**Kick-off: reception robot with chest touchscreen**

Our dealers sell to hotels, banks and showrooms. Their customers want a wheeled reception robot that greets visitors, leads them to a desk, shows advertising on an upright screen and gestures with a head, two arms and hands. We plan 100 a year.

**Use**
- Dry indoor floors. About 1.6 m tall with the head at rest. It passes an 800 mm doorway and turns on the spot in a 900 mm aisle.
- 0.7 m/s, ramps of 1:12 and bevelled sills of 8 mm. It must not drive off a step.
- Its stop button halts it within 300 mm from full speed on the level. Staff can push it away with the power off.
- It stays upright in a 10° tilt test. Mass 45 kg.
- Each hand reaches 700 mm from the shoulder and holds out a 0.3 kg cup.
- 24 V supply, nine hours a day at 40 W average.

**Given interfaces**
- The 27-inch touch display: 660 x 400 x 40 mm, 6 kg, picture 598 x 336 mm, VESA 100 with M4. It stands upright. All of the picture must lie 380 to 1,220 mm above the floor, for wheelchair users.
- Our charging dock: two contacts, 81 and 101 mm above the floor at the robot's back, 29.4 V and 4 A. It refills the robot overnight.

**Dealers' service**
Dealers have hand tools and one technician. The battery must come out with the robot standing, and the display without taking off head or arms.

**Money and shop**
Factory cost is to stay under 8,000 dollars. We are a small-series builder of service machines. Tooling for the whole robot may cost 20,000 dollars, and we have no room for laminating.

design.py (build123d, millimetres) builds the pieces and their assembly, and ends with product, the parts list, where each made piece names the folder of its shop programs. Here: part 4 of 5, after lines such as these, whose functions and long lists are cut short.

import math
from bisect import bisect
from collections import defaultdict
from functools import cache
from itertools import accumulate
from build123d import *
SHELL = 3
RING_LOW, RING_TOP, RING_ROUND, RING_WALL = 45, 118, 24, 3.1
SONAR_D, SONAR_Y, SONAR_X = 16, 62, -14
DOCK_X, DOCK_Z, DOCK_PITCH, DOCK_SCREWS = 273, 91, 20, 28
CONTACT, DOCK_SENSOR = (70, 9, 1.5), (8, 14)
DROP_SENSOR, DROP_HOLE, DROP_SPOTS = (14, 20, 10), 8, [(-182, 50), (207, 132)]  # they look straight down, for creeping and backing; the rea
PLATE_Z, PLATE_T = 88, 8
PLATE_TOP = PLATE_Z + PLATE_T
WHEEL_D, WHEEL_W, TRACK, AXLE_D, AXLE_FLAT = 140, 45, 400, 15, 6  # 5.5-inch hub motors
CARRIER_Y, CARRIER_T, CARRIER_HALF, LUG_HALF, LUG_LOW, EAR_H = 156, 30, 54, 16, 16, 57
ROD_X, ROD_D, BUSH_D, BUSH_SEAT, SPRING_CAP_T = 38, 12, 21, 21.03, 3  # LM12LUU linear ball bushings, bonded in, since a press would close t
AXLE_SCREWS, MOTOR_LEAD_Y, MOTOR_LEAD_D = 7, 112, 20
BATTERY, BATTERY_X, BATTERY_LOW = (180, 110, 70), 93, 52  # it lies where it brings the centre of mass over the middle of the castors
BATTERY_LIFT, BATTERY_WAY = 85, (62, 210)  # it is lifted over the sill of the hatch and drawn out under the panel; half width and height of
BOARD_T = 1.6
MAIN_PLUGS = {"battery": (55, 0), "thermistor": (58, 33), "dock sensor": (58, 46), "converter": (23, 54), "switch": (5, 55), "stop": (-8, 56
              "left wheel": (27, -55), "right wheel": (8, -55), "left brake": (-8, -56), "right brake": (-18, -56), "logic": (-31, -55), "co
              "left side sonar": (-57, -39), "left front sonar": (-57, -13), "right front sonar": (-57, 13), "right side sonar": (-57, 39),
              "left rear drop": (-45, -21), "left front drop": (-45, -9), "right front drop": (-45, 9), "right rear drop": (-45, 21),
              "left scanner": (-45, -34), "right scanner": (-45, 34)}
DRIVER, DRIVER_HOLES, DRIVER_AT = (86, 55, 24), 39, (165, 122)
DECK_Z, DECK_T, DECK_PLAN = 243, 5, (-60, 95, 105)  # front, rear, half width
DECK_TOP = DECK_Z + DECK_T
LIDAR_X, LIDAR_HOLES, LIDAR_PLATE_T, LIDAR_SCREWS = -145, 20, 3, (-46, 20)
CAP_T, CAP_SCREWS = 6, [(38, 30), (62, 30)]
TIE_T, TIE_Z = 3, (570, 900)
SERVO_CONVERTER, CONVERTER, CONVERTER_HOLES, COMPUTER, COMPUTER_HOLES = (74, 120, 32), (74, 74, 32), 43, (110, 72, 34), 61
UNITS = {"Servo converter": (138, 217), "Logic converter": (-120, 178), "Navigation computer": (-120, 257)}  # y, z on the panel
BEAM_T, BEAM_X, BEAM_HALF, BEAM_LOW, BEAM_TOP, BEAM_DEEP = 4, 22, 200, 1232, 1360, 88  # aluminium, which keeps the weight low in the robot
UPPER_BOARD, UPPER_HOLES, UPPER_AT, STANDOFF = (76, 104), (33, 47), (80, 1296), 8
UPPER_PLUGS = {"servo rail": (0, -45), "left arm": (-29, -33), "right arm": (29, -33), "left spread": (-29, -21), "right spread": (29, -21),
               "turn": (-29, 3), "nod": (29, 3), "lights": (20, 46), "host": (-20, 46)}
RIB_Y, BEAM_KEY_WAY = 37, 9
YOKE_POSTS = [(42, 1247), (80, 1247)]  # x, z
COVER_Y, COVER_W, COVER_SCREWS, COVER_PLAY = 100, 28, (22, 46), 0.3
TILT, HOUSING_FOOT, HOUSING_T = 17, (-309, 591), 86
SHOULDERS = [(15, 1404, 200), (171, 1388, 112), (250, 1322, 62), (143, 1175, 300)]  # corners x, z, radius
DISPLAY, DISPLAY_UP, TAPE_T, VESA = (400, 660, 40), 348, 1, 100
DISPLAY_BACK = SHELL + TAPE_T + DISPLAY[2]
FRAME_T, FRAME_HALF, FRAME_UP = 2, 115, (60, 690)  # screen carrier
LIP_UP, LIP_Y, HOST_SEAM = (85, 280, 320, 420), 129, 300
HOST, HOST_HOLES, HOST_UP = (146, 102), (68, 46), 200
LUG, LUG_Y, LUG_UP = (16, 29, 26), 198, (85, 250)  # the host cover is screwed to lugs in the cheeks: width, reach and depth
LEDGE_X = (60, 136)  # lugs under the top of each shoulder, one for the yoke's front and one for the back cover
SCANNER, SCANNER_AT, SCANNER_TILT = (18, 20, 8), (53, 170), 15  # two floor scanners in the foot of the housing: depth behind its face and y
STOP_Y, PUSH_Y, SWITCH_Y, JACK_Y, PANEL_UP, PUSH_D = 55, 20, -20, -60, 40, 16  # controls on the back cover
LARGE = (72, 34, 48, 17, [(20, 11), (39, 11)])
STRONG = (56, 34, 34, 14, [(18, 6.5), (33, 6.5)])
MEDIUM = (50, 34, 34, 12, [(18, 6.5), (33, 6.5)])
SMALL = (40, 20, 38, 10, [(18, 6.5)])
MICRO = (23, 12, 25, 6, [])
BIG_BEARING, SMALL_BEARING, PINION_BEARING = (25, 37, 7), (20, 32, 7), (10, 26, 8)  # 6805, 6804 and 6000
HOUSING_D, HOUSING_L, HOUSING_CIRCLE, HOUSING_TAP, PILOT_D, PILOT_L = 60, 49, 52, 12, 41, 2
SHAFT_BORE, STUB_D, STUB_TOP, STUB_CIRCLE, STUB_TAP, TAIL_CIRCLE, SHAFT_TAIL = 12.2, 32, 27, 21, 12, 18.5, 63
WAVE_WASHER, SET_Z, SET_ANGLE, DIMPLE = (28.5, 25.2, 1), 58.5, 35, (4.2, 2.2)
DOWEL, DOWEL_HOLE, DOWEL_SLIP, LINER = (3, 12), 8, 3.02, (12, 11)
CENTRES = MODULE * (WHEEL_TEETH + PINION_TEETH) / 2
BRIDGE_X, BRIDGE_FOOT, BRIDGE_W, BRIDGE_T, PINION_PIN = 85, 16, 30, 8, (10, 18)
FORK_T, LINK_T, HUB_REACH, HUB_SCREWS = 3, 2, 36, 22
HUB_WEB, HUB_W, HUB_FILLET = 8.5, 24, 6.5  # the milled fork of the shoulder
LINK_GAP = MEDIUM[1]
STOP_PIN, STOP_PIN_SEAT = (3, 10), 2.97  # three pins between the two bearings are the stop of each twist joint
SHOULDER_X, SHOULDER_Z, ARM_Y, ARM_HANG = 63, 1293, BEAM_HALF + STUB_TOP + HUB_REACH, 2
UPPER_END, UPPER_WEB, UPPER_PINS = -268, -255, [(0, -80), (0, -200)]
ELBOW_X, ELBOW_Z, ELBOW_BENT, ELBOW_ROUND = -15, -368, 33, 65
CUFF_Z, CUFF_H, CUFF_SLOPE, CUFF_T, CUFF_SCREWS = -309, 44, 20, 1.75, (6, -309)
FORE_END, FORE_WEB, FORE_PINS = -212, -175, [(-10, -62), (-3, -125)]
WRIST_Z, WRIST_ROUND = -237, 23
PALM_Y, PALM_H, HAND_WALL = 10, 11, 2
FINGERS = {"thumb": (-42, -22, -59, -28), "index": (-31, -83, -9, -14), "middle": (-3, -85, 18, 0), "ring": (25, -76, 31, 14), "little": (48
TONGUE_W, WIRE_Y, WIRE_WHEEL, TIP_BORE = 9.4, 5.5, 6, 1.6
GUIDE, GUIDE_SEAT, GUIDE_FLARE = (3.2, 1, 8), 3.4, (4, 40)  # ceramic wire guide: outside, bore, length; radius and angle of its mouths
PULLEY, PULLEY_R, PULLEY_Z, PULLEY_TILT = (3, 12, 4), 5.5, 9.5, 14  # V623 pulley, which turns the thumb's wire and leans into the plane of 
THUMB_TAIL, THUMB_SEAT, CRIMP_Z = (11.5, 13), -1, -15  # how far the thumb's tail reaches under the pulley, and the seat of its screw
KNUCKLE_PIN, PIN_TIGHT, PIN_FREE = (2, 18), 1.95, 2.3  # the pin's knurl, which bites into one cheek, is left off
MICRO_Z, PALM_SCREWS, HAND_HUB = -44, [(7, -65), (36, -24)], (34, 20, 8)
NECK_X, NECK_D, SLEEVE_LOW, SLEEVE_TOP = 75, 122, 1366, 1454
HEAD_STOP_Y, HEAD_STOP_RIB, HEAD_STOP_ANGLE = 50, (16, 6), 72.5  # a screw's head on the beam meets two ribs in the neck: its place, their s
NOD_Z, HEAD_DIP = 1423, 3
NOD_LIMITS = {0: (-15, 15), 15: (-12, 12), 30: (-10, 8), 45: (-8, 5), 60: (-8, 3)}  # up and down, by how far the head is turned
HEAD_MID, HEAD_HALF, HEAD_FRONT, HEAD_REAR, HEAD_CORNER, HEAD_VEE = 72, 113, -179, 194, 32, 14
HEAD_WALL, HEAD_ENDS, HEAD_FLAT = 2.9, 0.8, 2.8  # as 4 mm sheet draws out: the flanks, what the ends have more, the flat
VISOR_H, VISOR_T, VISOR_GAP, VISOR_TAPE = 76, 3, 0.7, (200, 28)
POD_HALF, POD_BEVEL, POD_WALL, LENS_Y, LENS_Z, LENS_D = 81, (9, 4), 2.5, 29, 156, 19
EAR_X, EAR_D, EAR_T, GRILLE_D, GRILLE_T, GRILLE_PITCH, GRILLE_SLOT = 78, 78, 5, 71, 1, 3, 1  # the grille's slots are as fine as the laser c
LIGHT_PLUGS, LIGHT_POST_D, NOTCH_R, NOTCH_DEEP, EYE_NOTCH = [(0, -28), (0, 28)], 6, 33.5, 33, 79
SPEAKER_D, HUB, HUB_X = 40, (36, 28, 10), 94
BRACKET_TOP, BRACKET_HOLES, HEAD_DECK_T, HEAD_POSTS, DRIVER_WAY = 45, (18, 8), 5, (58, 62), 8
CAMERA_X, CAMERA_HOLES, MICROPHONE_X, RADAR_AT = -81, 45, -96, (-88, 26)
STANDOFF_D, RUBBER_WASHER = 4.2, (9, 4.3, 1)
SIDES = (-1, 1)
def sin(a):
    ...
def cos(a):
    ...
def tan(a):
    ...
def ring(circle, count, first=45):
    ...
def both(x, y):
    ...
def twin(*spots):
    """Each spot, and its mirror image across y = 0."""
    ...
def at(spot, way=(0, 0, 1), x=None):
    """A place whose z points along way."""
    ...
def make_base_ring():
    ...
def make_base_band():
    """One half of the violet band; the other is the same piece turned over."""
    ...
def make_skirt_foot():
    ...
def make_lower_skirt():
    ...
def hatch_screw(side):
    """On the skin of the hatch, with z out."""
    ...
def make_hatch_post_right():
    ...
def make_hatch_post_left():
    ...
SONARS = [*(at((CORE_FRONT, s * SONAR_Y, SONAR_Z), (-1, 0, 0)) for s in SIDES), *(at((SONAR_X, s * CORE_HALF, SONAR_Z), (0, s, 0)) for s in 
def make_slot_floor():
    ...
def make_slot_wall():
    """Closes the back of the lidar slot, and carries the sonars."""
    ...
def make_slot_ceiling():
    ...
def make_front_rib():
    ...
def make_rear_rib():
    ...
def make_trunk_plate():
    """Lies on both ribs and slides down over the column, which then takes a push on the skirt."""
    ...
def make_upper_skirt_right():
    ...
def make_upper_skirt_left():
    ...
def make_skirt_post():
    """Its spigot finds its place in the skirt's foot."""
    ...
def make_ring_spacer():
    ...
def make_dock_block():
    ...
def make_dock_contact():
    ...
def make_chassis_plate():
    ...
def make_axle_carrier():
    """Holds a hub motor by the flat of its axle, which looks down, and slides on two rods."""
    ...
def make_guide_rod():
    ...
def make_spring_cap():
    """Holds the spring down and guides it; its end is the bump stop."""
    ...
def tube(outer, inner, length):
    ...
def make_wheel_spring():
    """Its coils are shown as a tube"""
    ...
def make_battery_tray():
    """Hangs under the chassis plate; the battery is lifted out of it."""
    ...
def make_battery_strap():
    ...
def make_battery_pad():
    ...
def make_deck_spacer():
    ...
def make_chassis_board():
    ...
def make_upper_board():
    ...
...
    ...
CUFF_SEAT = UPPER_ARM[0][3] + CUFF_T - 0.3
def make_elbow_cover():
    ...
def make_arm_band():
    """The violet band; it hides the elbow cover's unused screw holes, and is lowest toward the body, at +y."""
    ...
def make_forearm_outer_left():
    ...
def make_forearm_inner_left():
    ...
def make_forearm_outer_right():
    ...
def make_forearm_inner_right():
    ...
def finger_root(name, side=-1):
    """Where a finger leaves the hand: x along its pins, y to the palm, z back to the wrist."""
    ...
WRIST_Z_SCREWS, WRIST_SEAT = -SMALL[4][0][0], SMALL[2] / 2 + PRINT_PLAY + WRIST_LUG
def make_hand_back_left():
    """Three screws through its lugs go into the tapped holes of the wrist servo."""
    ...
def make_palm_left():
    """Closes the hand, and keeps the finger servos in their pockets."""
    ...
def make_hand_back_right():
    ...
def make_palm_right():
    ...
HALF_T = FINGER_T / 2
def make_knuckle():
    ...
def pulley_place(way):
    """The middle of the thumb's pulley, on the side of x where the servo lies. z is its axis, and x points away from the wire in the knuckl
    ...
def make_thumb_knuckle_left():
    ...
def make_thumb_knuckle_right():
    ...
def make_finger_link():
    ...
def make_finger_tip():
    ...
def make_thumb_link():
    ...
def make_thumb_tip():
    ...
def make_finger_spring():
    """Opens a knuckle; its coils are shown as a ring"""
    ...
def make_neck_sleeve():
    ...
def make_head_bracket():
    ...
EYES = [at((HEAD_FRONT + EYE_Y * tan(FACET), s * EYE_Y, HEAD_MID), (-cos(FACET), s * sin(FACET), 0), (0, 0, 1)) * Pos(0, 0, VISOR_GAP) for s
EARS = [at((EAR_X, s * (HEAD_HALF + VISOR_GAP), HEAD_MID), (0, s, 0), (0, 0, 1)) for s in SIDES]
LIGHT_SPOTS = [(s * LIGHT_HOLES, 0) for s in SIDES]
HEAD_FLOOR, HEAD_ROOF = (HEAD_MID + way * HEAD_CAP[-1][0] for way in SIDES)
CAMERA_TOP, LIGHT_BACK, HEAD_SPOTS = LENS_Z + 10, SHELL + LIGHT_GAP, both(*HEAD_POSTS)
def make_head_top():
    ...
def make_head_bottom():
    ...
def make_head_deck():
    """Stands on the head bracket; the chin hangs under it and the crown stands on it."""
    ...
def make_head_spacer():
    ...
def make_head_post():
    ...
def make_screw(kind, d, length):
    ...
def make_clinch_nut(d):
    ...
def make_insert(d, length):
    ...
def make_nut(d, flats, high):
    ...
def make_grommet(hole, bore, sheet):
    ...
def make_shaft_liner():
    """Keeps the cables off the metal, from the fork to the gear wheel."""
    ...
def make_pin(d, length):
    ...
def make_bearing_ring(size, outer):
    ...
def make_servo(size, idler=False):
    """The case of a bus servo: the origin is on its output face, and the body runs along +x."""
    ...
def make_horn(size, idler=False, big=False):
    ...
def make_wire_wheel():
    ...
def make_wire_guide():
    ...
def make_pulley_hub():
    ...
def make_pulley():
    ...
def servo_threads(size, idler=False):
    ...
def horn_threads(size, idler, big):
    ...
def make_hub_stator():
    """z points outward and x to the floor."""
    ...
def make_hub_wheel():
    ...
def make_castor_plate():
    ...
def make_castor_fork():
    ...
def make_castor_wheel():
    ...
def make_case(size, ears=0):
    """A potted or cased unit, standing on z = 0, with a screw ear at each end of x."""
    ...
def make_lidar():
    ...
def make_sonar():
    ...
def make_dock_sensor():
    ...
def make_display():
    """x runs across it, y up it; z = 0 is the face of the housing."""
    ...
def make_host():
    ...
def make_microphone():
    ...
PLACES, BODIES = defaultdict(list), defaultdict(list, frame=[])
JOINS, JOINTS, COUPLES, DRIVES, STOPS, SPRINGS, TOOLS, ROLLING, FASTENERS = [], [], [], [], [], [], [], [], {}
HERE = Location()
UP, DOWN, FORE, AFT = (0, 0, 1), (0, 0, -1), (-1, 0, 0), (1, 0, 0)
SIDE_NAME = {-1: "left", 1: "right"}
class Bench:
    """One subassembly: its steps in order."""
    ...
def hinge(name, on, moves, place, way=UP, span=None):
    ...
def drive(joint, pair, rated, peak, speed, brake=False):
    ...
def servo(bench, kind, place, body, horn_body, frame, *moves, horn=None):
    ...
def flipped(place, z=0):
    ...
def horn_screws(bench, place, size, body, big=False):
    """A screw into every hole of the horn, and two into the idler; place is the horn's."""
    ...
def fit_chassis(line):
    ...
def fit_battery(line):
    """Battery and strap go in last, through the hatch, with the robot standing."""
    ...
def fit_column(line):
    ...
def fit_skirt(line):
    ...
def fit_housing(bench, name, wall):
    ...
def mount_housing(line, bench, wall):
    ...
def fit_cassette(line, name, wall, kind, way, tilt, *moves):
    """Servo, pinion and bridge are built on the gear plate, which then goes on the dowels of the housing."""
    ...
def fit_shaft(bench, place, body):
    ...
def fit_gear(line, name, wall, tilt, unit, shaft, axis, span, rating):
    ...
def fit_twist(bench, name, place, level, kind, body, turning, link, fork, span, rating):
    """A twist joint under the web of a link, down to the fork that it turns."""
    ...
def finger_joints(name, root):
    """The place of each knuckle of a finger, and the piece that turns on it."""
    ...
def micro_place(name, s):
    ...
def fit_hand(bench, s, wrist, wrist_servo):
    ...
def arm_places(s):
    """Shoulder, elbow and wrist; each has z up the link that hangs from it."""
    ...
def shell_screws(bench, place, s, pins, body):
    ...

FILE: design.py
def link_screws(bench, place, spots, leg, body):
    for s in SIDES:
        bench.screw(("Button", 3, 6), place * at((0, s * leg, 0), (0, s, 0)), [(x, -s * z) for x, z in spots], body)


def fit_arm(line, s, wall, rings):
    side, (shoulder, fore, wrist) = SIDE_NAME[s], arm_places(s)
    swing, upper, elbow, forearm, fork, hand = (f"{side} {part}" for part in ("shoulder swing", "upper arm", "elbow fork", "forearm", "wrist fork", "hand"))
    outward, inward, handed = (0, 70 * s, 0), (0, -140 * s, 0), shoulder * Rot(0, 0, 90 + 90 * s)
    elbow_horn = shoulder * at((ELBOW_X, -MEDIUM[2] / 2, ELBOW_Z), (0, -1, 0), DOWN)
    spread_case, wrist_case = shoulder * at((LARGE[2] / 2, 0, 0), AFT, DOWN), wrist * at((SMALL[2] / 2, 0, 0), AFT, DOWN)

    arm = Bench(f"{side} arm")
    fit_twist(arm, f"{side} arm twist", shoulder, UPPER_WEB, "Twist", upper, elbow, "Upper link", ["Elbow fork left", "Elbow fork right"], (-45, 45), (3.3, 5.9, 60))
    spread_pair = servo(arm, "Spread", spread_case, upper, swing, shoulder, (0, 0, 50))
    link_screws(arm, shoulder, SPREAD_SPOTS, LEG, upper)

    lower = Bench(f"{side} lower arm")
    fit_twist(lower, f"{side} forearm twist", fore, FORE_WEB, "Forearm", forearm, fork, "Forearm link", ["Wrist fork"], (-90, 90), (1, 2.9, 90))
    elbow_pair = servo(lower, "Elbow", fore * at((ELBOW_X, -MEDIUM[2] / 2, 0), (0, -1, 0), DOWN), forearm, elbow, fore, (0, 0, 50), horn=elbow_horn)
    link_screws(lower, fore, ELBOW_SPOTS, LEG, forearm)
    lower.fit("Wrist grommet", flipped(fore * Pos(WRIST_CABLE, 0, 0), FORE_WEB - SPIGOT_END), fork, (0, 0, 40))
    wrist_pair = servo(lower, "Wrist", wrist_case, hand, fork, wrist, (0, 0, -40))
    horn_screws(lower, wrist_case, SMALL, fork)
    lower.fit(f"Forearm outer {side}", fore, forearm, outward)
    lower.fit(f"Forearm inner {side}", fore, forearm, inward)
    shell_screws(lower, fore, s, FORE_PINS, forearm)
    fit_hand(lower, s, wrist, wrist_pair[0])
    arm.take(lower, shoulder, (0, 0, -100))
    horn_screws(arm, elbow_horn, MEDIUM, elbow)
    arm.fit("Elbow cover", shoulder, elbow, (0, 0, 420))
    arm.fit("Arm band", handed, elbow, (0, 0, 380))
    arm.screw(("Button", 3, 16), handed * at((0, CUFF_SEAT, CUFF_SCREWS[1]), (0, 1, 0)), [(x * CUFF_SCREWS[0], 0) for x in SIDES], elbow)

    hub, base = Bench(f"{side} shoulder hub"), shoulder * at((0, -s * HUB_REACH, 0), (0, s, 0), UP)
    shaft = fit_shaft(hub, wall * Rot(0, 0, -s * ARM_HANG), swing)
    hub.fit("Shoulder fork", base, swing, (0, 0, 20))
    hub.screw(("Button", 4, 16), base * Pos(0, 0, HUB_WEB), ring(STUB_CIRCLE, 4), swing)
    arm.take(hub, shoulder, inward)
    horn_screws(arm, spread_case, LARGE, swing, big=True)
    arm.fit("Upper arm outer", handed, upper, outward, frame=shoulder)
    arm.fit("Upper arm inner", handed, upper, inward, frame=shoulder)
    shell_screws(arm, shoulder, s, UPPER_PINS, upper)
    arm.fit("Shoulder hood", handed, swing, inward, frame=shoulder)
    arm.screw(("Button", 3, 8), handed * at((0, HOOD_SEAT, 0), (0, 1, 0)), [(x * HUB_SCREWS, 0) for x in SIDES], swing)

    line.take(arm, HERE, (0, 100 * s, 0))
    unit = rings, *fit_cassette(line, swing, wall, "Swing", s, -s * ARM_HANG, (190, -40 * s, 0))  # from behind, so that it is changed with the arm in place
    fit_gear(line, swing, wall, -s * ARM_HANG, unit, shaft, (0, 1, 0), (-20, 100), (13.2, 23.8, 45))
    hinge(f"{side} shoulder spread", swing, upper, shoulder, (s, 0, 0), (0, 60))
    hinge(f"{side} elbow", elbow, forearm, shoulder * Pos(ELBOW_X, 0, ELBOW_Z), (0, 1, 0), (-ELBOW_BENT, 90 - ELBOW_BENT))
    hinge(f"{side} wrist", fork, hand, wrist, (-s, 0, 0), (-30, 30))
    drive(f"{side} shoulder spread", spread_pair, 9.8, 17.6, 45)
    drive(f"{side} elbow", elbow_pair, 3.3, 5.9, 60)
    drive(f"{side} wrist", wrist_pair, 1, 2.9, 90)


def fit_cheek(line, s):
    bench = Bench(f"{SIDE_NAME[s]} cheek")
    cheek = bench.fit(f"Cheek {SIDE_NAME[s]}", HERE)
    for x, z in YOKE_POSTS:
        face = (x, s * (BEAM_HALF + BEAM_T), z)
        one = bench.fit("Yoke post", at(face, (0, s, 0)), "frame", (0, 0, -40), join=(cheek, "glue"))
        bench.fit("Insert M4", at(face, (0, -s, 0)), "frame", (0, 0, 15), join=(one, "press"))
    for up in LUG_UP:
        place = behind(HOUSING_T) * Pos(s * LUG_Y, up, 0) * Rot(0, 0, -90 * s)
        one = bench.fit("Cheek lug", place, "frame", (0, -40, -10), join=(cheek, "glue"))
        bench.fit("Insert M4", place * Pos(0, 0, -SHELL), "frame", (0, 0, 15), join=(one, "press"))
    chest = COLLAR_LINE.edges().filter_by(GeomType.LINE).sort_by(Axis.X)[1]  # three more lugs are ledges, under the straight of the chest and under the shoulder
    for middle in (chest @ 0.5, *(COLLAR_LINE.closest_points(Vector(x, SHOULDERS[0][1]))[0] for x in LEDGE_X)):
        a, b = (COLLAR_LINE @ (COLLAR_LINE.param_at_point(middle) + way * (LUG[0] / 2 + 1) / COLLAR_LINE.length) for way in SIDES)
        (x, z, _), (dx, dz, _) = (a + b) / 2, (b - a).normalized()
        bench.fit("Cheek lug", at((x, s * LUG_Y, z), (-dz, 0, dx), (s * dx, 0, s * dz)), "frame", (0, -40, -10), join=(cheek, "glue"))
    line.take(bench, HERE, (0, 40 * s, 0))
    line.screw(("Button", 4, 12), at((0, s * BEAM_HALF, 0), (0, -s, 0)), [(x, s * z) for x, z in YOKE_POSTS], "frame", (0, 0, 72), (240, 0, 0))


def fit_yoke(line):
    """The screen goes in after arms and head, and comes out again once host cover, back cover and six bolts are off."""
    yoke, back = Bench("yoke"), behind(DISPLAY_BACK + FRAME_T)
    front = yoke.fit("Yoke front", HERE)
    for place in SCANNER_SEATS:
        seat = yoke.fit("Scanner seat", place, "frame", (0, 0, 30), join=(front, "glue"))
        yoke.fit("Floor scanner", place * SCANNER_FACE, "frame", (0, 0, 30), join=(seat, "glue"))
    yoke.fit("Collar front", HERE, "frame", (-20, 0, 40), join=(front, "glue"))
    tape = yoke.fit("Screen tape", behind(SHELL), "frame", (0, 0, 400), join=(front, "glue"))
    screen = Bench("screen")
    carrier = screen.fit("Screen carrier", HERE)
    screen.many("Standoff M3x8", behind(DISPLAY_BACK), HOST_SPOTS, "frame", (0, 0, -15), (carrier, "press"))
    screen.many("Clinch nut M4", flipped(behind(HOUSING_T - SHELL - FRAME_T)), [(y, -up) for y, up in LIP_SPOTS], "frame", (0, 0, 10), (carrier, "press"))
    screen.many("Clinch nut M5", at((BEAM_X - FRAME_T, 0, 0), FORE), [(y, -z) for y, z in BOLT_SPOTS], "frame", (0, 0, 10), (carrier, "press"))
    screen.fit("Display", behind(0), "frame", (0, 0, -30), join=(tape, "glue"))
    screen.screw(("Button", 4, 10), back, VESA_SPOTS)
    screen.fit("Host computer", behind(DISPLAY_BACK + STANDOFF) * Pos(0, HOST_UP, 0), "frame", (0, 0, 50))
    screen.screw(("Button", 3, 6), behind(DISPLAY_BACK + STANDOFF + BOARD_T), HOST_SPOTS)
    yoke.take(screen, behind(0), (0, 0, 400))
    yoke.fit("Screen back", HERE, "frame", (0, 0, 330), frame=behind(0))
    yoke.screw(("Button", 4, 8), behind(HOUSING_T), [(y, up) for y, up in LIP_SPOTS if up > HOST_SEAM])
    line.take(yoke, HERE, (-480, 0, 0))
    line.screw(("Button", 5, 10), Location(Plane.YZ.offset(BEAM_X + BEAM_T)), BOLT_SPOTS, "frame", (0, 0, 240))
    line.fit("Host cover", HERE, "frame", (0, 0, 15), (0, -320, 0), frame=behind(0))
    line.screw(("Button", 4, 8), behind(HOUSING_T), [(y, up) for y, up in LIP_SPOTS if up < HOST_SEAM])
    line.screw(("Button", 4, 10), behind(HOUSING_T), LUG_SPOTS)


NOD = Pos(NECK_X, 0, NOD_Z)
HEAD = NOD * Rot(0, -HEAD_DIP, 0)


def fit_head(line, wall, unit):
    neck, base = Bench("neck and head"), NOD * Pos(0, 0, -NECK_REACH)
    nod_case, nod_horn = (place * at((0, -MEDIUM[2] / 2, 0), (0, -1, 0), UP) for place in (HEAD, NOD))
    shaft = fit_shaft(neck, wall, "head turn")
    neck.fit("Neck fork", base, "head turn", (0, 0, 20))
    neck.screw(("Button", 4, 10), base * Pos(0, 0, FORK_T), ring(STUB_CIRCLE, 4), "head turn")
    pair = servo(neck, "Nod", nod_case, "head", "head turn", NOD, (0, 0, 40), horn=nod_horn)
    horn_screws(neck, nod_horn, MEDIUM, "head turn")
    stand = Bench("head bracket")
    bracket = stand.fit("Head bracket", HEAD, "head")
    stand.many("Clinch nut M4", flipped(HEAD, BRACKET_TOP - FORK_T), both(*BRACKET_HOLES), "head", (0, 0, 40), (bracket, "press"))
    neck.take(stand, HEAD, (0, 0, 40))
    link_screws(neck, HEAD, NOD_SPOTS, LINK_GAP / 2 + FORK_T, "head")
    neck.fit("Neck sleeve", NOD, "head turn", (0, 0, -160))
    neck.screw(("Button", 3, 6), flipped(base, -SHELL), [(s * HUB_SCREWS, 0) for s in SIDES], "head turn")
    lower, floor, deck_top = Bench("chin"), HEAD * Pos(0, 0, HEAD_FLOOR + HEAD_FLAT), HEAD * Pos(0, 0, BRACKET_TOP + HEAD_DECK_T)
    chin = lower.fit("Head bottom", HEAD, "head")
    spacers = lower.many("Head spacer", floor, HEAD_SPOTS, "head", (0, 0, 80), (chin, "glue"))
    for name, x, y in (("Microphone", MICROPHONE_X, 0), ("Presence sensor", *RADAR_AT), ("Head hub", HUB_X, 0)):
        lower.fit(name, floor * Pos(x, y, 0), "head", (0, 0, 80), join=(chin, "glue"))
    lower.fit("Head deck", HEAD * Pos(0, 0, BRACKET_TOP), "head", (0, 0, 40), join=(*spacers, "glue"))
    neck.take(lower, HEAD, (0, 0, 60))
    neck.screw(("Button", 4, 10), deck_top, both(*BRACKET_HOLES), "head")

    crown, eye_piece = Bench("crown"), Bench("camera")
    top = crown.fit("Head top", HEAD, "head")
    for x, y in HEAD_SPOTS:
        one = crown.fit("Head post", deck_top * Pos(x, y, 0), "head", (0, 0, -80), join=(top, "glue"))
        crown.fit("Insert M4", flipped(deck_top * Pos(x, y, 0)), "head", (0, 0, 15), join=(one, "press"))
    JOINS.append([eye_piece.fit("Camera pod", HEAD, "head"), top, "glue"])
    eye_piece.fit("Camera", HEAD * Pos(CAMERA_X, 0, LENS_Z), "head", (14, 0, 0), (0, 0, -50))
    eye_piece.screw(("Tapping", 2.9, 9.5), flipped(HEAD, CAMERA_TOP - 3), twin((CAMERA_X, CAMERA_HOLES)), "head")
    crown.take(eye_piece, HEAD, (0, 0, 30))
    face = Bench("face")
    visor, tapes = face.fit("Visor", HEAD, "head"), []
    for s in SIDES:
        place = HEAD * at((EAR_X, s * (HEAD_HALF + VISOR_GAP) + (s < 0) * TAPE_T, HEAD_MID), (0, -1, 0))
        tapes.append(face.fit("Visor tape", place, "head", (0, 0, 60 * s), join=(visor, top, "glue")))
    crown.take(face, HEAD, (0, 0, 90))
    for eye, ear, tape in zip(EYES, EARS, tapes):
        glow = crown.fit("Eye ring", HEAD * eye, "head", (0, 0, 15), join=(visor, "glue"))
        crown.fit("Pupil", HEAD * eye, "head", (0, 0, 15), join=(glow, "glue"))
        glow = crown.fit("Ear ring", HEAD * ear, "head", (0, 0, 15), join=(tape, visor, "glue"))
        crown.fit("Ear grille", HEAD * ear * Pos(0, 0, EAR_T), "head", (0, 0, 15), join=(glow, "glue"))
        crown.fit("Speaker", HEAD * ear, "head", (0, 0, -5), (-80, 0, 0), join=(glow, "glue"))
        for place, carrier in ((HEAD * eye, visor), (HEAD * ear, glow)):
            board = place * Pos(0, 0, -LIGHT_BACK - BOARD_T)
            for x, y in LIGHT_SPOTS:
                crown.fit("Light post", place * Pos(x, y, -LIGHT_BACK), "head", (0, 0, -22), (-110, 0, 0), join=(carrier, "glue"))
            crown.fit("Light board", board, "head", (0, 0, -14), (-90, 0, 0))
            crown.screw(("Tapping", 2.2, 6.5), flipped(board), LIGHT_SPOTS, "head", (0, 0, 20), (-110, 0, 0))
    neck.take(crown, HEAD, (0, 0, 50))
    neck.screw(("Cap", 4, 12), flipped(HEAD, BRACKET_TOP), HEAD_SPOTS, "head", (0, 0, 60))
    line.take(neck, HERE, (0, 0, 110))
    fit_gear(line, "head turn", wall, 0, unit, shaft, UP, (-60, 60), (2.6, 8, 60))
    hinge("head nod", "head turn", "head", NOD, (0, -1, 0), NOD_LIMITS[0])
    drive("head nod", pair, 2, 5.9, 45)


def fit_back_cover(line):
    back, inside = Bench("back"), flipped(NAPE, -SHELL)
    cover = back.fit("Back cover", HERE)
    back.fit("Collar rear", HERE, "frame", (40, 0, 30), join=(cover, "glue"))
    back.fit("Stop button", NAPE * Pos(PANEL_UP, STOP_Y, 0), "frame", (0, 0, 45))
    back.fit("Stop button nut", inside * Pos(PANEL_UP, -STOP_Y, 0), "frame", (0, 0, 40))
    back.fit("Push button", NAPE * Pos(PANEL_UP, PUSH_Y, 0), "frame", (0, 0, 35))
    back.fit("Push button nut", inside * Pos(PANEL_UP, -PUSH_Y, 0), "frame", (0, 0, 30))
    back.fit("Power switch", NAPE * Pos(PANEL_UP, SWITCH_Y, 0) * Rot(0, 0, 90), "frame", (0, 0, 25), join=(cover, "press"))
    back.fit("Charge socket", NAPE * Pos(PANEL_UP, JACK_Y, 0), "frame", (0, 0, 20))
    back.fit("Socket nut", inside * Pos(PANEL_UP, -JACK_Y, 0), "frame", (0, 0, 20))
    line.take(back, HERE, (260, 0, 0))
    line.screw(("Button", 4, 10), NAPE, COVER_SPOTS)


def fit_robot():
    line = Bench("robot")
    fit_chassis(line)
    fit_column(line)
    fit_skirt(line)
    beam = Bench("beam")
    bar = beam.fit("Shoulder beam", HERE)
    for s in SIDES:
        beam.fit("Beam end", at((SHOULDER_X, s * BEAM_HALF + (s > 0) * BEAM_T, SHOULDER_Z), (0, -1, 0)), "frame", (0, 30 * s, 0), frame=HERE, join=(bar, "weld"))
        beam.fit("Beam rib", at((0, s * RIB_Y + (s > 0) * BEAM_T, 0), (0, -1, 0)), "frame", (140, 0, 0), frame=HERE, join=(bar, "weld"))
        bracket = beam.fit("Cover bracket", Pos(0, s * COVER_Y, 0), "frame", (60, 0, 0), join=(bar, "weld"))
        beam.many("Clinch nut M4", flipped(NAPE, -SHELL - BEAM_T), [(x, -y) for x, y in COVER_SPOTS if y * s < 0], "frame", (0, 0, 10), (bracket, "press"))
    beam.fit("Harness grommet", Pos(*HARNESS_AT, BEAM_LOW), "frame", (0, 0, 15))
    beam.fit("Harness grommet", Location(Plane.YZ.offset(BEAM_X)) * Pos(*HOST_HARNESS_AT), "frame", (0, 0, 15))
    beam.many("Standoff M3x8", Location(Plane.YZ.offset(BEAM_X)), UPPER_SPOTS, "frame", (0, 0, -15), (bar, "press"))
    line.take(beam, HERE, (0, 0, 30))
    line.screw(("Button", 6, 10), Pos(0, 0, BEAM_LOW + BEAM_T), twin(*CAP_SCREWS))
    walls = {s: at((SHOULDER_X, s * BEAM_HALF, SHOULDER_Z), (0, s, 0)) for s in SIDES}
    neck_wall, neck, rings = Pos(NECK_X, 0, BEAM_TOP - BEAM_T), Bench("head turn gearbox"), {}
    for s in SIDES:
        housing = Bench(f"{SIDE_NAME[s]} shoulder housing")
        rings[s] = fit_housing(housing, f"{SIDE_NAME[s]} shoulder swing", walls[s])
        mount_housing(line, housing, walls[s])
    neck_unit = fit_housing(neck, "head turn", neck_wall), *fit_cassette(neck, "head turn", neck_wall, "Turn", -1, 0)
    mount_housing(line, neck, neck_wall)
    line.screw(("Cap", 4, 12), Pos(0, 0, BEAM_TOP), [(NECK_X, HEAD_STOP_Y)])
    for s in SIDES:
        fit_cheek(line, s)
        fit_arm(line, s, walls[s], rings[s])
    line.fit("Upper board", Location(Plane.YZ.offset(BEAM_X + STANDOFF)) * Pos(*UPPER_AT), "frame", (0, 0, 95), (0, 160, 0))
    line.screw(("Button", 3, 6), Location(Plane.YZ.offset(BEAM_X + STANDOFF + BOARD_T)), UPPER_SPOTS, "frame", (0, 0, 95), (0, 160, 0))
    fit_head(line, neck_wall, neck_unit)
    fit_yoke(line)
    fit_back_cover(line)
    fit_battery(line)
    line.fit("Hatch", HERE, "frame", (100, 0, 0))
    for s in SIDES:
        line.fit("Rubber washer", hatch_screw(s), "frame", (0, 0, 10))
        line.screw(("Button", 4, 12), hatch_screw(s) * Pos(0, 0, RUBBER_WASHER[2]), [(0, 0)])
    return line.steps


# ------------------------------------------------------------------ cables
CABLES, NAVY, POLES = [], "#20306a rubber", {-1: "black rubber", 1: "red rubber"}
CORE_D, CORE_LANE, CORE_PLUG = 1.4, (14, -15.5), (-12, -8)  # the loose cores at the wrist: their way over the servo and behind it, and their plug (x, z)


def cable(d, *legs, finish="black rubber"):
    """Each leg is a body, a place and the corners that lie on it; every corner is rounded to over three diameters."""
    corners = [(body, (place * Pos(*corner)).position) for body, place, *rest in legs for corner in rest]
    ways = [(b[1] - a[1]).normalized() for a, b in zip(corners, corners[1:])]
    runs = [(b[1] - a[1]).length for a, b in zip(corners, corners[1:])]
    wants = [0, *(3.4 * d * tan(a.get_angle(b) / 2) for a, b in zip(ways, ways[1:])), 0]
    room = [min(1, 0.96 * run / max(a + b, 1e-6)) for run, a, b in zip(runs, wants, wants[1:])]
    stations = [(*corners[0], ways[0])]
    for k, (body, corner) in enumerate(corners[1:-1], 1):
        reach = wants[k] * min(room[k - 1], room[k])
        stations += [(body, corner - ways[k - 1] * reach, ways[k - 1]), (body, corner + ways[k] * reach, ways[k])][reach < 0.4:]
    stations.append((*corners[-1], ways[-1]))
    CABLES.append({"d": d, "finish": finish, "through": [[body, [round(v, 2) for v in point], [round(v, 4) for v in way]] for body, point, way in stations]})


def fixed(*corners):
    return ("frame", HERE, *corners)


def main_plug(name, out, beside=0):
    """From a plug of the chassis board, out toward the hatch."""
    x, y, z = (MAIN * Pos(*MAIN_PLUGS[name], BOARD_T)).position
    return fixed((x, y, z + beside), (out, y, z + beside))


def unit_plug(name, across_, up, out):
    y, z = UNITS[name]
    x = PANEL.position.X + (COMPUTER if "computer" in name else CONVERTER)[2]
    return fixed((x, y + across_, z + up), (out, y + across_, z + up))


def upper_plug(name, out):
    y, z = (a + b for a, b in zip(UPPER_AT, UPPER_PLUGS[name]))
    return fixed((BEAM_X + STANDOFF + BOARD_T, y, z), (out, y, z))


def back(leg):
    return (*leg[:2], *leg[:1:-1])


LANE_X, OVER_Z = 8, 365


def riser(plug, lane):
    """From a plug behind the hatch, over the panel and into its lane in the column."""
    return (*plug, (plug[-1][0], lane, OVER_Z + 20), (LANE_X, lane, TIE_Z[0] - 80))

def wire_base():
    (servos, logic, computer), driver, floor = UNITS, PLATE_TOP + DRIVER[2], RING_LOW + RING_WALL
    aside, clear = BATTERY_WAY[0] + 8, BATTERY_WAY[1] + 15  # only the battery's own leads lie in its way
    for name, d, out, finish in (("battery", 8, 170, "red rubber"), ("thermistor", 2.5, 160, "black rubber")):
        plug = main_plug(name, out)
        cable(d, plug, fixed((*plug[-1][:2], BATTERY_LOW + BATTERY[2])), finish=finish)
    for s, out in zip(SIDES, (166, 174)):
        side, (x, y) = SIDE_NAME[s], DRIVER_AT
        cable(6, main_plug(f"{side} wheel", out), fixed((out, s * (y - 12), clear + 10 * s + 10), (out, s * (y - 12), driver)))
        cable(3, main_plug(f"{side} brake", out - 18), fixed((out - 18, s * y, clear + 30), (x - DRIVER[1] / 2 + 6, s * y, 145), (x - DRIVER[1] / 2 + 6, s * y, driver)))
        cable(6, fixed((x - DRIVER[1] / 2, s * y, driver - 6), (60, s * y, driver - 6), (0, s * MOTOR_LEAD_Y, driver + 6)),
              (f"{side} wheel carrier", Pos(0, 0, WHEEL_D / 2), (0, s * MOTOR_LEAD_Y, 0), (0, s * (TRACK / 2 - 10), 0)))
        cable(3, main_plug(f"{side} front sonar", 124), fixed((124, s * 72, OVER_Z), (20, s * 72, OVER_Z)), ("frame", SONARS[s > 0], (0, 0, -60), (0, 0, -16)), finish=NAVY)
        cable(3, main_plug(f"{side} side sonar", 119), fixed((119, s * 84, OVER_Z - 10), (40, s * 84, OVER_Z - 10)), ("frame", SONARS[2 + (s > 0)], (0, 0, -45), (0, 0, -16)), finish=NAVY)
        (fx, fy), (rx, ry), half, level = *DROP_SPOTS, DROP_SENSOR[0] / 2, floor + DROP_SENSOR[2] / 2
        cable(2.5, main_plug(f"{side} front drop", 142), fixed((142, s * aside, clear + 20), (142, s * aside, 133), (0, s * aside, 133), (-140, s * 36, 110), (-140, s * 36, level), (-160, s * fy, level), (fx + half, s * fy, level)), finish=NAVY)
        cable(2.5, main_plug(f"{side} rear drop", 207), fixed((rx, s * (aside + 8), clear + 10), (rx, s * (aside + 8), 125), (rx, s * ry, 100), (rx, s * ry, floor + DROP_SENSOR[2])), finish=NAVY)
        z, y, out = DOCK_Z + s * DOCK_PITCH / 2, 2 * s - aside, 200 - 2 * s
        cable(2.5, fixed((DOCK_X + CONTACT[2] - 16, -DOCK_SCREWS, z), (246, -DOCK_SCREWS, z), (241, -48, z + 18 - 9 * s), (222 - 4 * s, y, 108), (out, y, 108), (out, y, clear + 20)),
              back(main_plug("dock", out, -2 * s)), finish=POLES[s])
    cable(2.5, fixed((DOCK_X - DOCK_SENSOR[1], 0, DOCK_Z), (246, 0, DOCK_Z), (241, 40, 106), (220, 66, 108), (198, 66, 108)), back(main_plug("dock sensor", 198)), finish=NAVY)
    cable(7, main_plug("converter", 156), back(unit_plug(servos, -10, -25, 156)), finish="red rubber")
    cable(5, main_plug("logic", 156), back(unit_plug(logic, 15, -5, 156)), finish="red rubber")
    cable(3.5, unit_plug(logic, -18, 20, 146), back(unit_plug(computer, -18, -20, 146)), finish="red rubber")
    cable(4, main_plug("computer", 147), back(unit_plug(computer, 30, -5, 147)), finish=NAVY)
    lidar = unit_plug(computer, 0, 20, 148)
    y = lidar[-1][1]
    cable(4, lidar, fixed((148, y, OVER_Z), (60, y, OVER_Z), (0, y, DECK_TOP + 14), (-70, 0, DECK_Z + 14), (LIDAR_X + 25, 0, DECK_Z + 14)), finish=NAVY)


def wire_trunk():
    (servos, logic, computer), (hx, hy) = UNITS, HARNESS_AT
    climb = lambda lane, x, y, top: fixed((LANE_X, lane, 1080), (hx + x, y, BEAM_LOW - 50), (hx + x, y, top))
    cable(7, riser(unit_plug(servos, -5, 40, 190), 8), climb(8, 2, 7, 1253), fixed((hx + 9, 55, 1249)), back(upper_plug("servo rail", hx - 8)), finish="red rubber")
    for name, lane, out, (x, y), across_, deep in (("charge", -13, 139, (12, 1), JACK_Y, 13), ("switch", -18, 151, (9, -5), SWITCH_Y, 17), ("stop", -23, 172, (3, -11), STOP_Y, 34),
                                                  ("push", 15, 160, (4, -4), PUSH_Y, 24)):
        cable(3.5, riser(main_plug(name, out), lane), climb(lane, x, y, 1249), fixed((125, -across_, 1249)), ("frame", NAPE, (PANEL_UP, across_, -deep - 25), (PANEL_UP, across_, -deep)))
    down = lambda y, *ends: ("frame", behind(DISPLAY_BACK), (y, 640, 10), *((y, up, deep) for up, deep in ends))
    to_host = [(HOST_UP + 120, 10), (HOST_UP + 80, STANDOFF + 8), (HOST_UP + HOST[1] / 2 - 1, STANDOFF + 8)]
    cable(4, riser(unit_plug(logic, 18, 20, 164), 22), fixed((LANE_X, 22, 1200)), down(22, *to_host), finish="red rubber")
    cable(4, riser(unit_plug(logic, 4, 20, 180), 29), fixed((LANE_X, 29, 1200)), down(29, (560, 10), (510, 22), (475, 22), (475, 0)), finish="red rubber")
    cable(5, riser(unit_plug(computer, 30, 20, 156), -6), fixed((LANE_X, -6, 1200)), down(-6, *to_host), finish=NAVY)
    cable(5, ("frame", behind(DISPLAY_BACK), *((8, up, deep) for up, deep in [(475, 0), (475, 24), (430, 24), *to_host[1:]])))
    for s, seat in zip(SIDES, SCANNER_SEATS):
        lane, face = 35 * s, seat * SCANNER_FACE
        cable(3, riser(main_plug(f"{SIDE_NAME[s]} scanner", 130), lane), fixed((LANE_X, lane, 1200)), down(lane, (600, 10)), ("frame", behind(DISPLAY_BACK), (s * 100, 500, 10), (s * 100, 45, 10)),
              ("frame", face, (0, 0, SCANNER[2] + 22), (0, 0, SCANNER[2])), finish=NAVY)
    through = lambda y, z: fixed((-25, y, z), (45, y, z))
    cable(3.5, back(down(-42, *to_host)), through(-75, 1276), fixed((66, -62, 1281), (66, 60, 1281)), back(upper_plug("host", 66)), finish=NAVY)
    return back(down(-30, *to_host)), through(-65, 1264)


def wire_head(*from_host):
    turn, bottom, level = "head turn", 1262, HUB_WEB + 9 - NECK_REACH
    bore = lambda x, y: [fixed((NECK_X + x, y, bottom)), (turn, NOD, (x, y, level))]
    x, y, z = NECK_X + CENTRES, MEDIUM[3], BEAM_TOP - BEAM_T - HOUSING_L + MEDIUM[2] / 2
    cable(4, upper_plug("turn", 100), fixed((x, 45, z), (x, y, z)))
    cable(4, upper_plug("nod", 76), fixed((76, 66, 1301), (76, 62, 1269), (74, 30, 1262)), *bore(-2.6, 0), (turn, NOD, (-42, 0, level)), ("head", HEAD, (-42, 0, 22), (-MEDIUM[1] / 2, 0, 22)))
    lamp = lambda place, k: ("head", HEAD * place, *((*LIGHT_PLUGS[k], -LIGHT_BACK - BOARD_T - z) for z in (22, 0)))
    cable(3.5, upper_plug("lights", 84), fixed((84, 66, 1310), (84, 62, 1269), (82, 30, 1262)), *bore(1.5, 2.2), (turn, NOD, (40, 6, level)), ("head", HEAD, (42, 6, 60)), lamp(EARS[1], 1))
    for a, b in ((EARS[1], EYES[1]), (EYES[1], EYES[0]), (EYES[0], EARS[0])):
        cable(3.5, back(lamp(a, 0)), lamp(b, 1))
    hub = lambda x, y, high: ("head", HEAD, (HUB_X + x, y, HEAD_FLOOR + HEAD_FLAT + HUB[2]), (HUB_X + x, y, high))
    cable(3.5, *from_host, fixed((72, -58, 1262)), *bore(1.5, -2.2), (turn, NOD, (40, -6, level)), ("head", HEAD, (42, -6, 48)), back(hub(-10, -6, 48)), finish=NAVY)
    cable(3, hub(0, -8, 90), ("head", HEAD, (CAMERA_X + 23, 0, 110), (CAMERA_X + 23, 0, LENS_Z), (CAMERA_X + 6, 0, LENS_Z)), finish=NAVY)
    cable(3, hub(0, 8, 76), ("head", HEAD, (*RADAR_AT, 76), (*RADAR_AT, HEAD_FLOOR + HEAD_FLAT + 8)))
    for s, ear in zip(SIDES, EARS):
        cable(1.2, hub(0, 1.5 * s, 70), ("head", HEAD, (MICROPHONE_X, 1.5 * s, 70), (MICROPHONE_X, 1.5 * s, HEAD_FLOOR + HEAD_FLAT + 6)), finish=POLES[s])
        for pole in SIDES:
            cable(1.4, hub(12 + 2 * pole, 8 * s, 50), ("head", HEAD * ear, (0, 2 * pole * s, -32), (0, 2 * pole * s, -17)), finish=POLES[pole])


def wire_arm(s):
    side, (shoulder, fore, wrist) = SIDE_NAME[s], arm_places(s)
    swing, upper, elbow, forearm, fork, hand = (f"{side} {part}" for part in ("shoulder swing", "upper arm", "elbow fork", "forearm", "wrist fork", "hand"))
    leg = lambda body, place, *corners: (body, place, *((x, -s * y, z) for x, y, z in corners))  # y toward the body
    x, y, z = SHOULDER_X + CENTRES + LARGE[1] / 2, s * (BEAM_HALF - HOUSING_L + LARGE[2] / 2), SHOULDER_Z - 26
    over_neck = [(152, 40, 1328), (152, y, 1328), (152, y, z)] if s < 0 else [(172, y, z)]
    cable(4, upper_plug(f"{side} swing", over_neck[0][0]), fixed(*over_neck, (x, y, z)))

    def shaft(name, way):
        """From a plug through the shaft, and down between the fork and the spread servo, ahead of the axis (way = -1) or behind it."""
        x, out = SHOULDER_X + 2.4 * way, 106 + 3 * way if s < 0 else 78 + 17 * way
        plug = upper_plug(name, out)
        reach = [(out, -20, plug[-1][2] + 2), (x, -95, SHOULDER_Z)] if s < 0 else [(out, 78, plug[-1][2]), (x, 78, SHOULDER_Z)]
        return plug, fixed(*reach, (x, s * 132, SHOULDER_Z)), leg(swing, shoulder, (2.4 * way, 60, 2.4), (2.4 * way, 23.2, 2.4)), leg(upper, shoulder, (7 * way, 21.6, -27), (40 * way, 21.4, -36))

    cable(4, *shaft(f"{side} spread", 1), leg(upper, shoulder, (40, -6, -36), (LARGE[2] / 2, -6, -36)))
    cable(4, *shaft(f"{side} arm", -1), leg(upper, shoulder, (-36, 0, -70), (14, 0, -160), (14, 0, UPPER_WEB + LINK_T + MEDIUM[2])))
    cable(4, leg(upper, shoulder, (-STRONG[3], 0, UPPER_WEB + 20), (-31.5, 0, UPPER_WEB + 20), (-31.5, 0, -288)), leg(elbow, shoulder, (-14, 22, -288), (19, 22.6, -290), (19, 22.6, -318), (4, 22.6, -338)),
          leg(forearm, fore, (2, 22.6, 14), (22, 16, -4), (26, 4, -24), (ELBOW_X + MEDIUM[1] / 2, 2, -26)))
    cable(4, leg(forearm, fore, (-4, 0, STRONG[3] - STRONG[0]), (-3, 0, -48), (12, 0, -85), (12, 0, FORE_WEB + LINK_T + SMALL[2])))
    cable(4, leg(forearm, fore, (-SMALL[3], 0, FORE_WEB + 25), (-27, 0, FORE_WEB + 25), (-27, 0, -205), (-13, 21, -205)),
          leg(fork, fore, (9, 22.5, -204.5), (WRIST_CABLE, 0, -204), (WRIST_CABLE, 0, WRIST_Z + WRIST_REACH - FORK_T / 2)))
    # That lead's jacket ends in the grommet. Its four fine-stranded cores go on loose, over the wrist servo to a loop of slack on its back.
    (under, aside), (plug_x, plug_z) = CORE_LANE, CORE_PLUG
    for across_, row in both(1, 1):
        x, y, beside = WRIST_CABLE + across_ * CORE_D / 2, row * CORE_D / 2, across_ * CORE_D * (1 + row / 2)
        cable(CORE_D, leg(fork, wrist, (x, y, WRIST_REACH - FORK_T / 2), (x, y, under), (WRIST_CABLE + beside, aside, under)),
              leg(hand, wrist, (WRIST_CABLE + beside, aside, plug_z - beside), (plug_x, aside, plug_z - beside), (plug_x, -SMALL[1] / 2, plug_z - beside)))
    top, low, flank, lane = WRIST_Z_SCREWS + HAND_HUB[1] / 2, WRIST_Z_SCREWS - HAND_HUB[1] / 2, HAND_HUB[0] / 2, PALM_Y + 6.5
    cable(4, leg(hand, wrist, (-10, PALM_Y, 5), (-10, PALM_Y + 4, 0), (-10, PALM_Y + 4, top)))
    for name in FINGERS:
        root, motor, x = wrist * finger_root(name, s), wrist * micro_place(name, s), FINGERS[name][3]
        outlet, end = [(x, lane, low)] if abs(x) < flank else [(math.copysign(flank, x), lane, low + 6), (x, lane, low + 6)], MICRO_Z + (-4 if name == "thumb" else 8)
        cable(2, leg(hand, wrist, *outlet, (x, lane, end), (x, PALM_Y, end)))
        # The pull wire is 7 x 49 rope, fine enough for the mouths of its guides. It leaves its wheel for the guide in the knuckle, in the thumb by way of the pulley.
        pulley, wrap = root * pulley_place(-s), 109 / 4
        turns = [(hand, pulley, *((-PULLEY_R / cos(wrap / 2) * cos(a), s * PULLEY_R / cos(wrap / 2) * sin(a), 0) for a in (wrap * k for k in (3.5, 2.5, 1.5, 0.5))))] * (name == "thumb")
        rim = (motor.inverse() * (pulley * Pos(*turns[0][2]) if turns else root * Pos(0, WIRE_Y, 0))).position
        angle = math.degrees(math.atan2(rim.Y, rim.X) + (-s if turns else s) * math.acos(WIRE_WHEEL / math.hypot(rim.X, rim.Y)))
        bend = GUIDE_FLARE[0] * (sin(GUIDE_FLARE[1]) - tan(GUIDE_FLARE[1] / 2))  # how far inside a mouth the wire's two runs meet
        runs = [(f"{side} {name} {n}", place, (0, WIRE_Y, -HALF_T - 0.4 - bend), (0, WIRE_Y, HALF_T - 0.3 + bend - length if length else CRIMP_Z)) for n, (piece, place, length) in enumerate(finger_joints(name, root), 1)]
        cable(0.6, (f"{side} {name} wheel", motor, (WIRE_WHEEL * cos(angle), WIRE_WHEEL * sin(angle), 2.25)), *turns,
              (hand, root, (0, WIRE_Y, GUIDE[2] / 2 - bend), (0, WIRE_Y, bend - GUIDE[2] / 2)), *runs, finish="stainless steel")


def wire_robot():
    wire_base()
    wire_head(*wire_trunk())
    for s in SIDES:
        wire_arm(s)
    return CABLES


# ------------------------------------------------------------------ the product
PEARL, VIOLET, SILVER, POWDER = "#ececee paint", "#9490f2 paint", "#b4b6ba paint", "dark grey paint"
BIG_SERVO, STRONG_SERVO, MID_SERVO, SMALL_SERVO = (f"RS-485 bus servo 24 V {torque} kg cm, {stall} A at stall, {speed} rpm, steel gears, magnetic encoder, settable torque limit"
                                                   for torque, stall, speed in ((300, 3.7, 15), (100, 1.5, 18), (60, 1.5, 30), (30, 1, 40)))
WIRE_PULLEY = "V-groove pulley V623ZZ, ball bearing 3 x 12 x 4"
FINGER_SERVO = "micro bus servo 7.4 V 4.5 kg cm with wire wheel"
HUB_MOTOR = "brushless hub motor 5.5 inch, 24 V 100 W, rubber tyre, two-phase odometer, spring-applied brake 2 N m, released by 24 V 5 W, held open at half voltage and closed within 0.05 s"
CASTOR = "twin-wheel swivel castor 66 mm with plate, 50 kg"
STOP = "emergency stop button 22 mm, latching, normally closed, 24 V 3 A"
STANDARD = {"Button": "ISO7380 M", "Cap": "ISO4762 M", "Set": "ISO4026 M", "Tapping": "TAPPING "}


def copies(name, piece):
    return [place * piece for place in PLACES[name]]


def made(material, finish, *names):
    return {name: {"folder": name.lower().replace(" ", "_"), "material": material, "finish": finish} for name in names}


def unit(name, finish, grams, threads=None):
    return {"bought": name, "finish": finish, "grams": grams, **({"threads": threads} if threads else {})}


def bus_servo(kind, name, grams, size, idler=False, big=False):
    name += ", with idler" * idler
    return {f"{kind} servo": unit(name, "black anodised aluminium", grams, servo_threads(size, idler)),
            f"{kind} horn": unit(name, "steel" if big else "aluminium", (12 if big else 4) * (1 + idler), horn_threads(size, idler, big))}


def grip(side, angle):
    return {f"{side} {name}": angle for name in FINGERS}


if __name__ == "__main__":
    order = fit_robot()
    assembly = Compound(children=[
        *copies("Chassis plate", make_chassis_plate()),  # Chassis plate
        *copies("Chassis grommet", make_grommet(MOTOR_LEAD_D, 14, PLATE_T)),  # Chassis grommet
        *copies("Castor plate", make_castor_plate()),  # Castor plate
        *copies("Castor fork", make_castor_fork()),  # Castor fork
        *copies("Castor wheel", make_castor_wheel()),  # Castor wheel
        *copies("Button screw M5x8", make_screw("Button", 5, 8)),  # Button screw M5x8
        *copies("Axle carrier", make_axle_carrier()),  # Axle carrier
        *copies("Bush", tube(BUSH_D, ROD_D + 0.03, EAR_H)),  # Bush
        *copies("Hub motor stator", make_hub_stator()),  # Hub motor stator
        *copies("Hub motor wheel", make_hub_wheel()),  # Hub motor wheel
        *copies("Set screw M6x10", make_screw("Set", 6, 10)),  # Set screw M6x10
        *copies("Wheel spring", make_wheel_spring()),  # Wheel spring
        *copies("Guide rod", make_guide_rod()),  # Guide rod
        *copies("Button screw M6x20", make_screw("Button", 6, 20)),  # Button screw M6x20
        *copies("Spring cap", make_spring_cap()),  # Spring cap
        *copies("Button screw M6x40", make_screw("Button", 6, 40)),  # Button screw M6x40
        *copies("Button screw M6x16", make_screw("Button", 6, 16)),  # Button screw M6x16
        *copies("Wheel driver", make_case(DRIVER, DRIVER_HOLES)),  # Wheel driver
        *copies("Button screw M4x8", make_screw("Button", 4, 8)),  # Button screw M4x8
        *copies("Battery strap", make_battery_strap()),  # Battery strap
        *copies("Battery pad", make_battery_pad()),  # Battery pad
        *copies("Button screw M4x6", make_screw("Button", 4, 6)),  # Button screw M4x6
        *copies("Battery tray", make_battery_tray()),  # Battery tray
        *copies("Battery", make_case(BATTERY)),  # Battery
        *copies("Deck spacer", make_deck_spacer()),  # Deck spacer
        *copies("Deck", make_deck()),  # Deck
        *copies("Upright", make_upright()),  # Upright
        *copies("Electrics panel", make_electrics_panel()),  # Electrics panel
        *copies("Column tie", make_column_tie()),  # Column tie
        *copies("Column cap", make_column_cap()),  # Column cap
        *copies("Clinch nut M4", make_clinch_nut(4)),  # Clinch nut M4
        *copies("Standoff M3x8", tube(STANDOFF_D, 3, STANDOFF)),  # Standoff M3x8
        *copies("Chassis board", make_chassis_board()),  # Chassis board
        *copies("Button screw M3x6", make_screw("Button", 3, 6)),  # Button screw M3x6
        *copies("Servo converter", make_case(SERVO_CONVERTER, CONVERTER_HOLES)),  # Servo converter
        *copies("Logic converter", make_case(CONVERTER, CONVERTER_HOLES)),  # Logic converter
        *copies("Navigation computer", make_case(COMPUTER, COMPUTER_HOLES)),  # Navigation computer
        *copies("Lidar plate", make_lidar_plate()),  # Lidar plate
        *copies("Lidar", make_lidar()),  # Lidar
        *copies("Button screw M3x8", make_screw("Button", 3, 8)),  # Button screw M3x8
        *copies("Skirt foot", make_skirt_foot()),  # Skirt foot
        *copies("Base band", make_base_band()),  # Base band
        *copies("Skirt post", make_skirt_post()),  # Skirt post
        *copies("Insert M4", make_insert(4, 8)),  # Insert M4
        *copies("Lower skirt", make_lower_skirt()),  # Lower skirt
        *copies("Slot floor", make_slot_floor()),  # Slot floor
        *copies("Slot wall", make_slot_wall()),  # Slot wall
        *copies("Sonar", make_sonar()),  # Sonar
        *copies("Sonar nut", make_nut(SONAR_D, 19, 3)),  # Sonar nut
        *copies("Hatch post left", make_hatch_post_left()),  # Hatch post left
        *copies("Hatch post right", make_hatch_post_right()),  # Hatch post right
        *copies("Slot ceiling", make_slot_ceiling()),  # Slot ceiling
        *copies("Front rib", make_front_rib()),  # Front rib
        *copies("Rear rib", make_rear_rib()),  # Rear rib
        *copies("Trunk plate", make_trunk_plate()),  # Trunk plate
        *copies("Upper skirt right", make_upper_skirt_right()),  # Upper skirt right
        *copies("Upper skirt left", make_upper_skirt_left()),  # Upper skirt left
        *copies("Base ring", make_base_ring()),  # Base ring
        *copies("Ring spacer", make_ring_spacer()),  # Ring spacer
        *copies("Drop sensor", make_case(DROP_SENSOR)),  # Drop sensor
        *copies("Dock block", make_dock_block()),  # Dock block
        *copies("Dock sensor", make_dock_sensor()),  # Dock sensor
        *copies("Insert M3", make_insert(3, 4)),  # Insert M3
        *copies("Dock contact", make_dock_contact()),  # Dock contact
        *copies("Button screw M3x16", make_screw("Button", 3, 16)),  # Button screw M3x16
        *copies("Cap screw M4x60", make_screw("Cap", 4, 60)),  # Cap screw M4x60
        *copies("Shoulder beam", make_shoulder_beam()),  # Shoulder beam
        *copies("Beam end", make_beam_end()),  # Beam end
        *copies("Beam rib", make_beam_rib()),  # Beam rib
        *copies("Cover bracket", make_cover_bracket()),  # Cover bracket
        *copies("Harness grommet", make_grommet(HARNESS_HOLE, 32, BEAM_T)),  # Harness grommet
        *copies("Upper board", make_upper_board()),  # Upper board
        *copies("Button screw M6x10", make_screw("Button", 6, 10)),  # Button screw M6x10
        *copies("Bearing housing", make_bearing_housing()),  # Bearing housing
        *copies("Bearing 6805 outer", make_bearing_ring(BIG_BEARING, True)),  # Bearing 6805 outer
        *copies("Bearing 6805 inner", make_bearing_ring(BIG_BEARING, False)),  # Bearing 6805 inner
        *copies("Button screw M4x10", make_screw("Button", 4, 10)),  # Button screw M4x10
        *copies("Swing servo", make_servo(LARGE)),  # Swing servo
        *copies("Swing horn", make_horn(LARGE, big=True)),  # Swing horn
        *copies("Gear plate", make_gear_plate()),  # Gear plate
        *copies("Button screw M3x12", make_screw("Button", 3, 12)),  # Button screw M3x12
        *copies("Pinion", make_pinion()),  # Pinion
        *copies("Button screw M3x10", make_screw("Button", 3, 10)),  # Button screw M3x10
        *copies("Bearing 6000 outer", make_bearing_ring(PINION_BEARING, True)),  # Bearing 6000 outer
        *copies("Bearing 6000 inner", make_bearing_ring(PINION_BEARING, False)),  # Bearing 6000 inner
        *copies("Pinion bridge", make_pinion_bridge()),  # Pinion bridge
        *copies("Pinion pin", make_pin(*PINION_PIN)),  # Pinion pin
        *copies("Turn servo", make_servo(MEDIUM)),  # Turn servo
        *copies("Turn horn", make_horn(MEDIUM, big=True)),  # Turn horn
        *copies("Yoke front", make_yoke_front()),  # Yoke front
        *copies("Cheek left", make_cheek_left()),  # Cheek left
        *copies("Yoke post", make_yoke_post()),  # Yoke post
        *copies("Cheek right", make_cheek_right()),  # Cheek right
        *copies("Cheek lug", make_cheek_lug()),  # Cheek lug
        *copies("Scanner seat", make_scanner_seat()),  # Scanner seat
        *copies("Floor scanner", make_case(SCANNER)),  # Floor scanner
        *copies("Collar front", make_collar_front()),  # Collar front
        *copies("Screen tape", make_screen_tape()),  # Screen tape
        *copies("Screen carrier", make_screen_carrier()),  # Screen carrier
        *copies("Clinch nut M5", make_clinch_nut(5)),  # Clinch nut M5
        *copies("Button screw M5x10", make_screw("Button", 5, 10)),  # Button screw M5x10
        *copies("Display", make_display()),  # Display
        *copies("Host computer", make_host()),  # Host computer
        *copies("Screen back", make_screen_back()),  # Screen back
        *copies("Host cover", make_host_cover()),  # Host cover
        *copies("Upper link left", make_upper_link_left()),  # Upper link left
        *copies("Clinch nut M3", make_clinch_nut(3)),  # Clinch nut M3
        *copies("Upper link right", make_upper_link_right()),  # Upper link right
        *copies("Twist servo", make_servo(STRONG)),  # Twist servo
        *copies("Twist horn", make_horn(STRONG)),  # Twist horn
        *copies("Twist housing", make_twist_housing()),  # Twist housing
        *copies("Bearing 6804 outer", make_bearing_ring(SMALL_BEARING, True)),  # Bearing 6804 outer
        *copies("Bearing 6804 inner", make_bearing_ring(SMALL_BEARING, False)),  # Bearing 6804 inner
        *copies("Twist spigot", make_twist_spigot()),  # Twist spigot
        *copies("Elbow fork left", make_elbow_fork_left()),  # Elbow fork left
        *copies("Elbow fork right", make_elbow_fork_right()),  # Elbow fork right
        *copies("Cap screw M3x30", make_screw("Cap", 3, 30)),  # Cap screw M3x30
        *copies("Cap screw M3x45", make_screw("Cap", 3, 45)),  # Cap screw M3x45
        *copies("Spread servo", make_servo(LARGE, True)),  # Spread servo
        *copies("Spread horn", make_horn(LARGE, True, True)),  # Spread horn
        *copies("Forearm link left", make_forearm_link_left()),  # Forearm link left
        *copies("Forearm link right", make_forearm_link_right()),  # Forearm link right
        *copies("Forearm servo", make_servo(SMALL)),  # Forearm servo
        *copies("Forearm horn", make_horn(SMALL)),  # Forearm horn
        *copies("Stop pin", make_pin(*STOP_PIN)),  # Stop pin
        *copies("Wrist fork", make_wrist_fork()),  # Wrist fork
        *copies("Elbow servo", make_servo(STRONG, True)),  # Elbow servo
        *copies("Elbow horn", make_horn(STRONG, True)),  # Elbow horn
        *copies("Wrist grommet", make_grommet(WRIST_CABLE_D, 4.4, FORK_T)),  # Wrist grommet

        *copies("Wrist servo", make_servo(SMALL, True)),  # Wrist servo
        *copies("Wrist horn", make_horn(SMALL, True)),  # Wrist horn
        *copies("Forearm outer left", make_forearm_outer_left()),  # Forearm outer left
        *copies("Forearm inner left", make_forearm_inner_left()),  # Forearm inner left
        *copies("Tapping screw 2.9x13", make_screw("Tapping", 2.9, 13)),  # Tapping screw 2.9x13
        *copies("Hand back left", make_hand_back_left()),  # Hand back left
        *copies("Finger servo", make_servo(MICRO)),  # Finger servo
        *copies("Wire wheel", make_wire_wheel()),  # Wire wheel
        *copies("Hand hub", make_case(HAND_HUB)),  # Hand hub
        *copies("Knuckle", make_knuckle()),  # Knuckle
        *copies("Thumb knuckle left", make_thumb_knuckle_left()),  # Thumb knuckle left
        *copies("Thumb knuckle right", make_thumb_knuckle_right()),  # Thumb knuckle right
        *copies("Wire guide", make_wire_guide()),  # Wire guide
        *copies("Pulley hub", make_pulley_hub()),  # Pulley hub
        *copies("Pulley", make_pulley()),  # Pulley
        *copies("Tapping screw 2.2x13", make_screw("Tapping", 2.2, 13)),  # Tapping screw 2.2x13
        *copies("Finger spring", make_finger_spring()),  # Finger spring
        *copies("Thumb link", make_thumb_link()),  # Thumb link
        *copies("Knuckle pin", make_pin(*KNUCKLE_PIN)),  # Knuckle pin
        *copies("Thumb tip", make_thumb_tip()),  # Thumb tip
        *copies("Tapping screw 2.2x16", make_screw("Tapping", 2.2, 16)),  # Tapping screw 2.2x16
        *copies("Finger link", make_finger_link()),  # Finger link
        *copies("Finger tip", make_finger_tip()),  # Finger tip
        *copies("Palm left", make_palm_left()),  # Palm left
        *copies("Tapping screw 2.2x9.5", make_screw("Tapping", 2.2, 9.5)),  # Tapping screw 2.2x9.5
        *copies("Elbow cover", make_elbow_cover()),  # Elbow cover
        *copies("Arm band", make_arm_band()),  # Arm band
        *copies("Hollow shaft", make_hollow_shaft()),  # Hollow shaft
        *copies("Shaft liner", make_shaft_liner()),  # Shaft liner
        *copies("Dowel", make_pin(*DOWEL)),  # Dowel
        *copies("Shoulder fork", make_shoulder_fork()),  # Shoulder fork
        *copies("Button screw M4x16", make_screw("Button", 4, 16)),  # Button screw M4x16
        *copies("Upper arm outer", make_upper_arm_outer()),  # Upper arm outer
        *copies("Upper arm inner", make_upper_arm_inner()),  # Upper arm inner
        *copies("Shoulder hood", make_shoulder_hood()),  # Shoulder hood
        *copies("Wave washer", tube(*WAVE_WASHER)),  # Wave washer
        *copies("Gear wheel", make_gear_wheel()),  # Gear wheel
        *copies("Set screw M4x6", make_screw("Set", 4, 6)),  # Set screw M4x6
        *copies("Forearm outer right", make_forearm_outer_right()),  # Forearm outer right
        *copies("Forearm inner right", make_forearm_inner_right()),  # Forearm inner right
        *copies("Hand back right", make_hand_back_right()),  # Hand back right
        *copies("Palm right", make_palm_right()),  # Palm right
        *copies("Neck fork", make_neck_fork()),  # Neck fork
        *copies("Nod servo", make_servo(MEDIUM, True)),  # Nod servo
        *copies("Nod horn", make_horn(MEDIUM, True)),  # Nod horn
        *copies("Head bracket", make_head_bracket()),  # Head bracket
        *copies("Neck sleeve", make_neck_sleeve()),  # Neck sleeve
        *copies("Head bottom", make_head_bottom()),  # Head bottom
        *copies("Head spacer", make_head_spacer()),  # Head spacer
        *copies("Microphone", make_microphone()),  # Microphone
        *copies("Presence sensor", make_case((22, 20, 8))),  # Presence sensor
        *copies("Head hub", make_case(HUB)),  # Head hub
        *copies("Head deck", make_head_deck()),  # Head deck
        *copies("Head top", make_head_top()),  # Head top
        *copies("Head post", make_head_post()),  # Head post
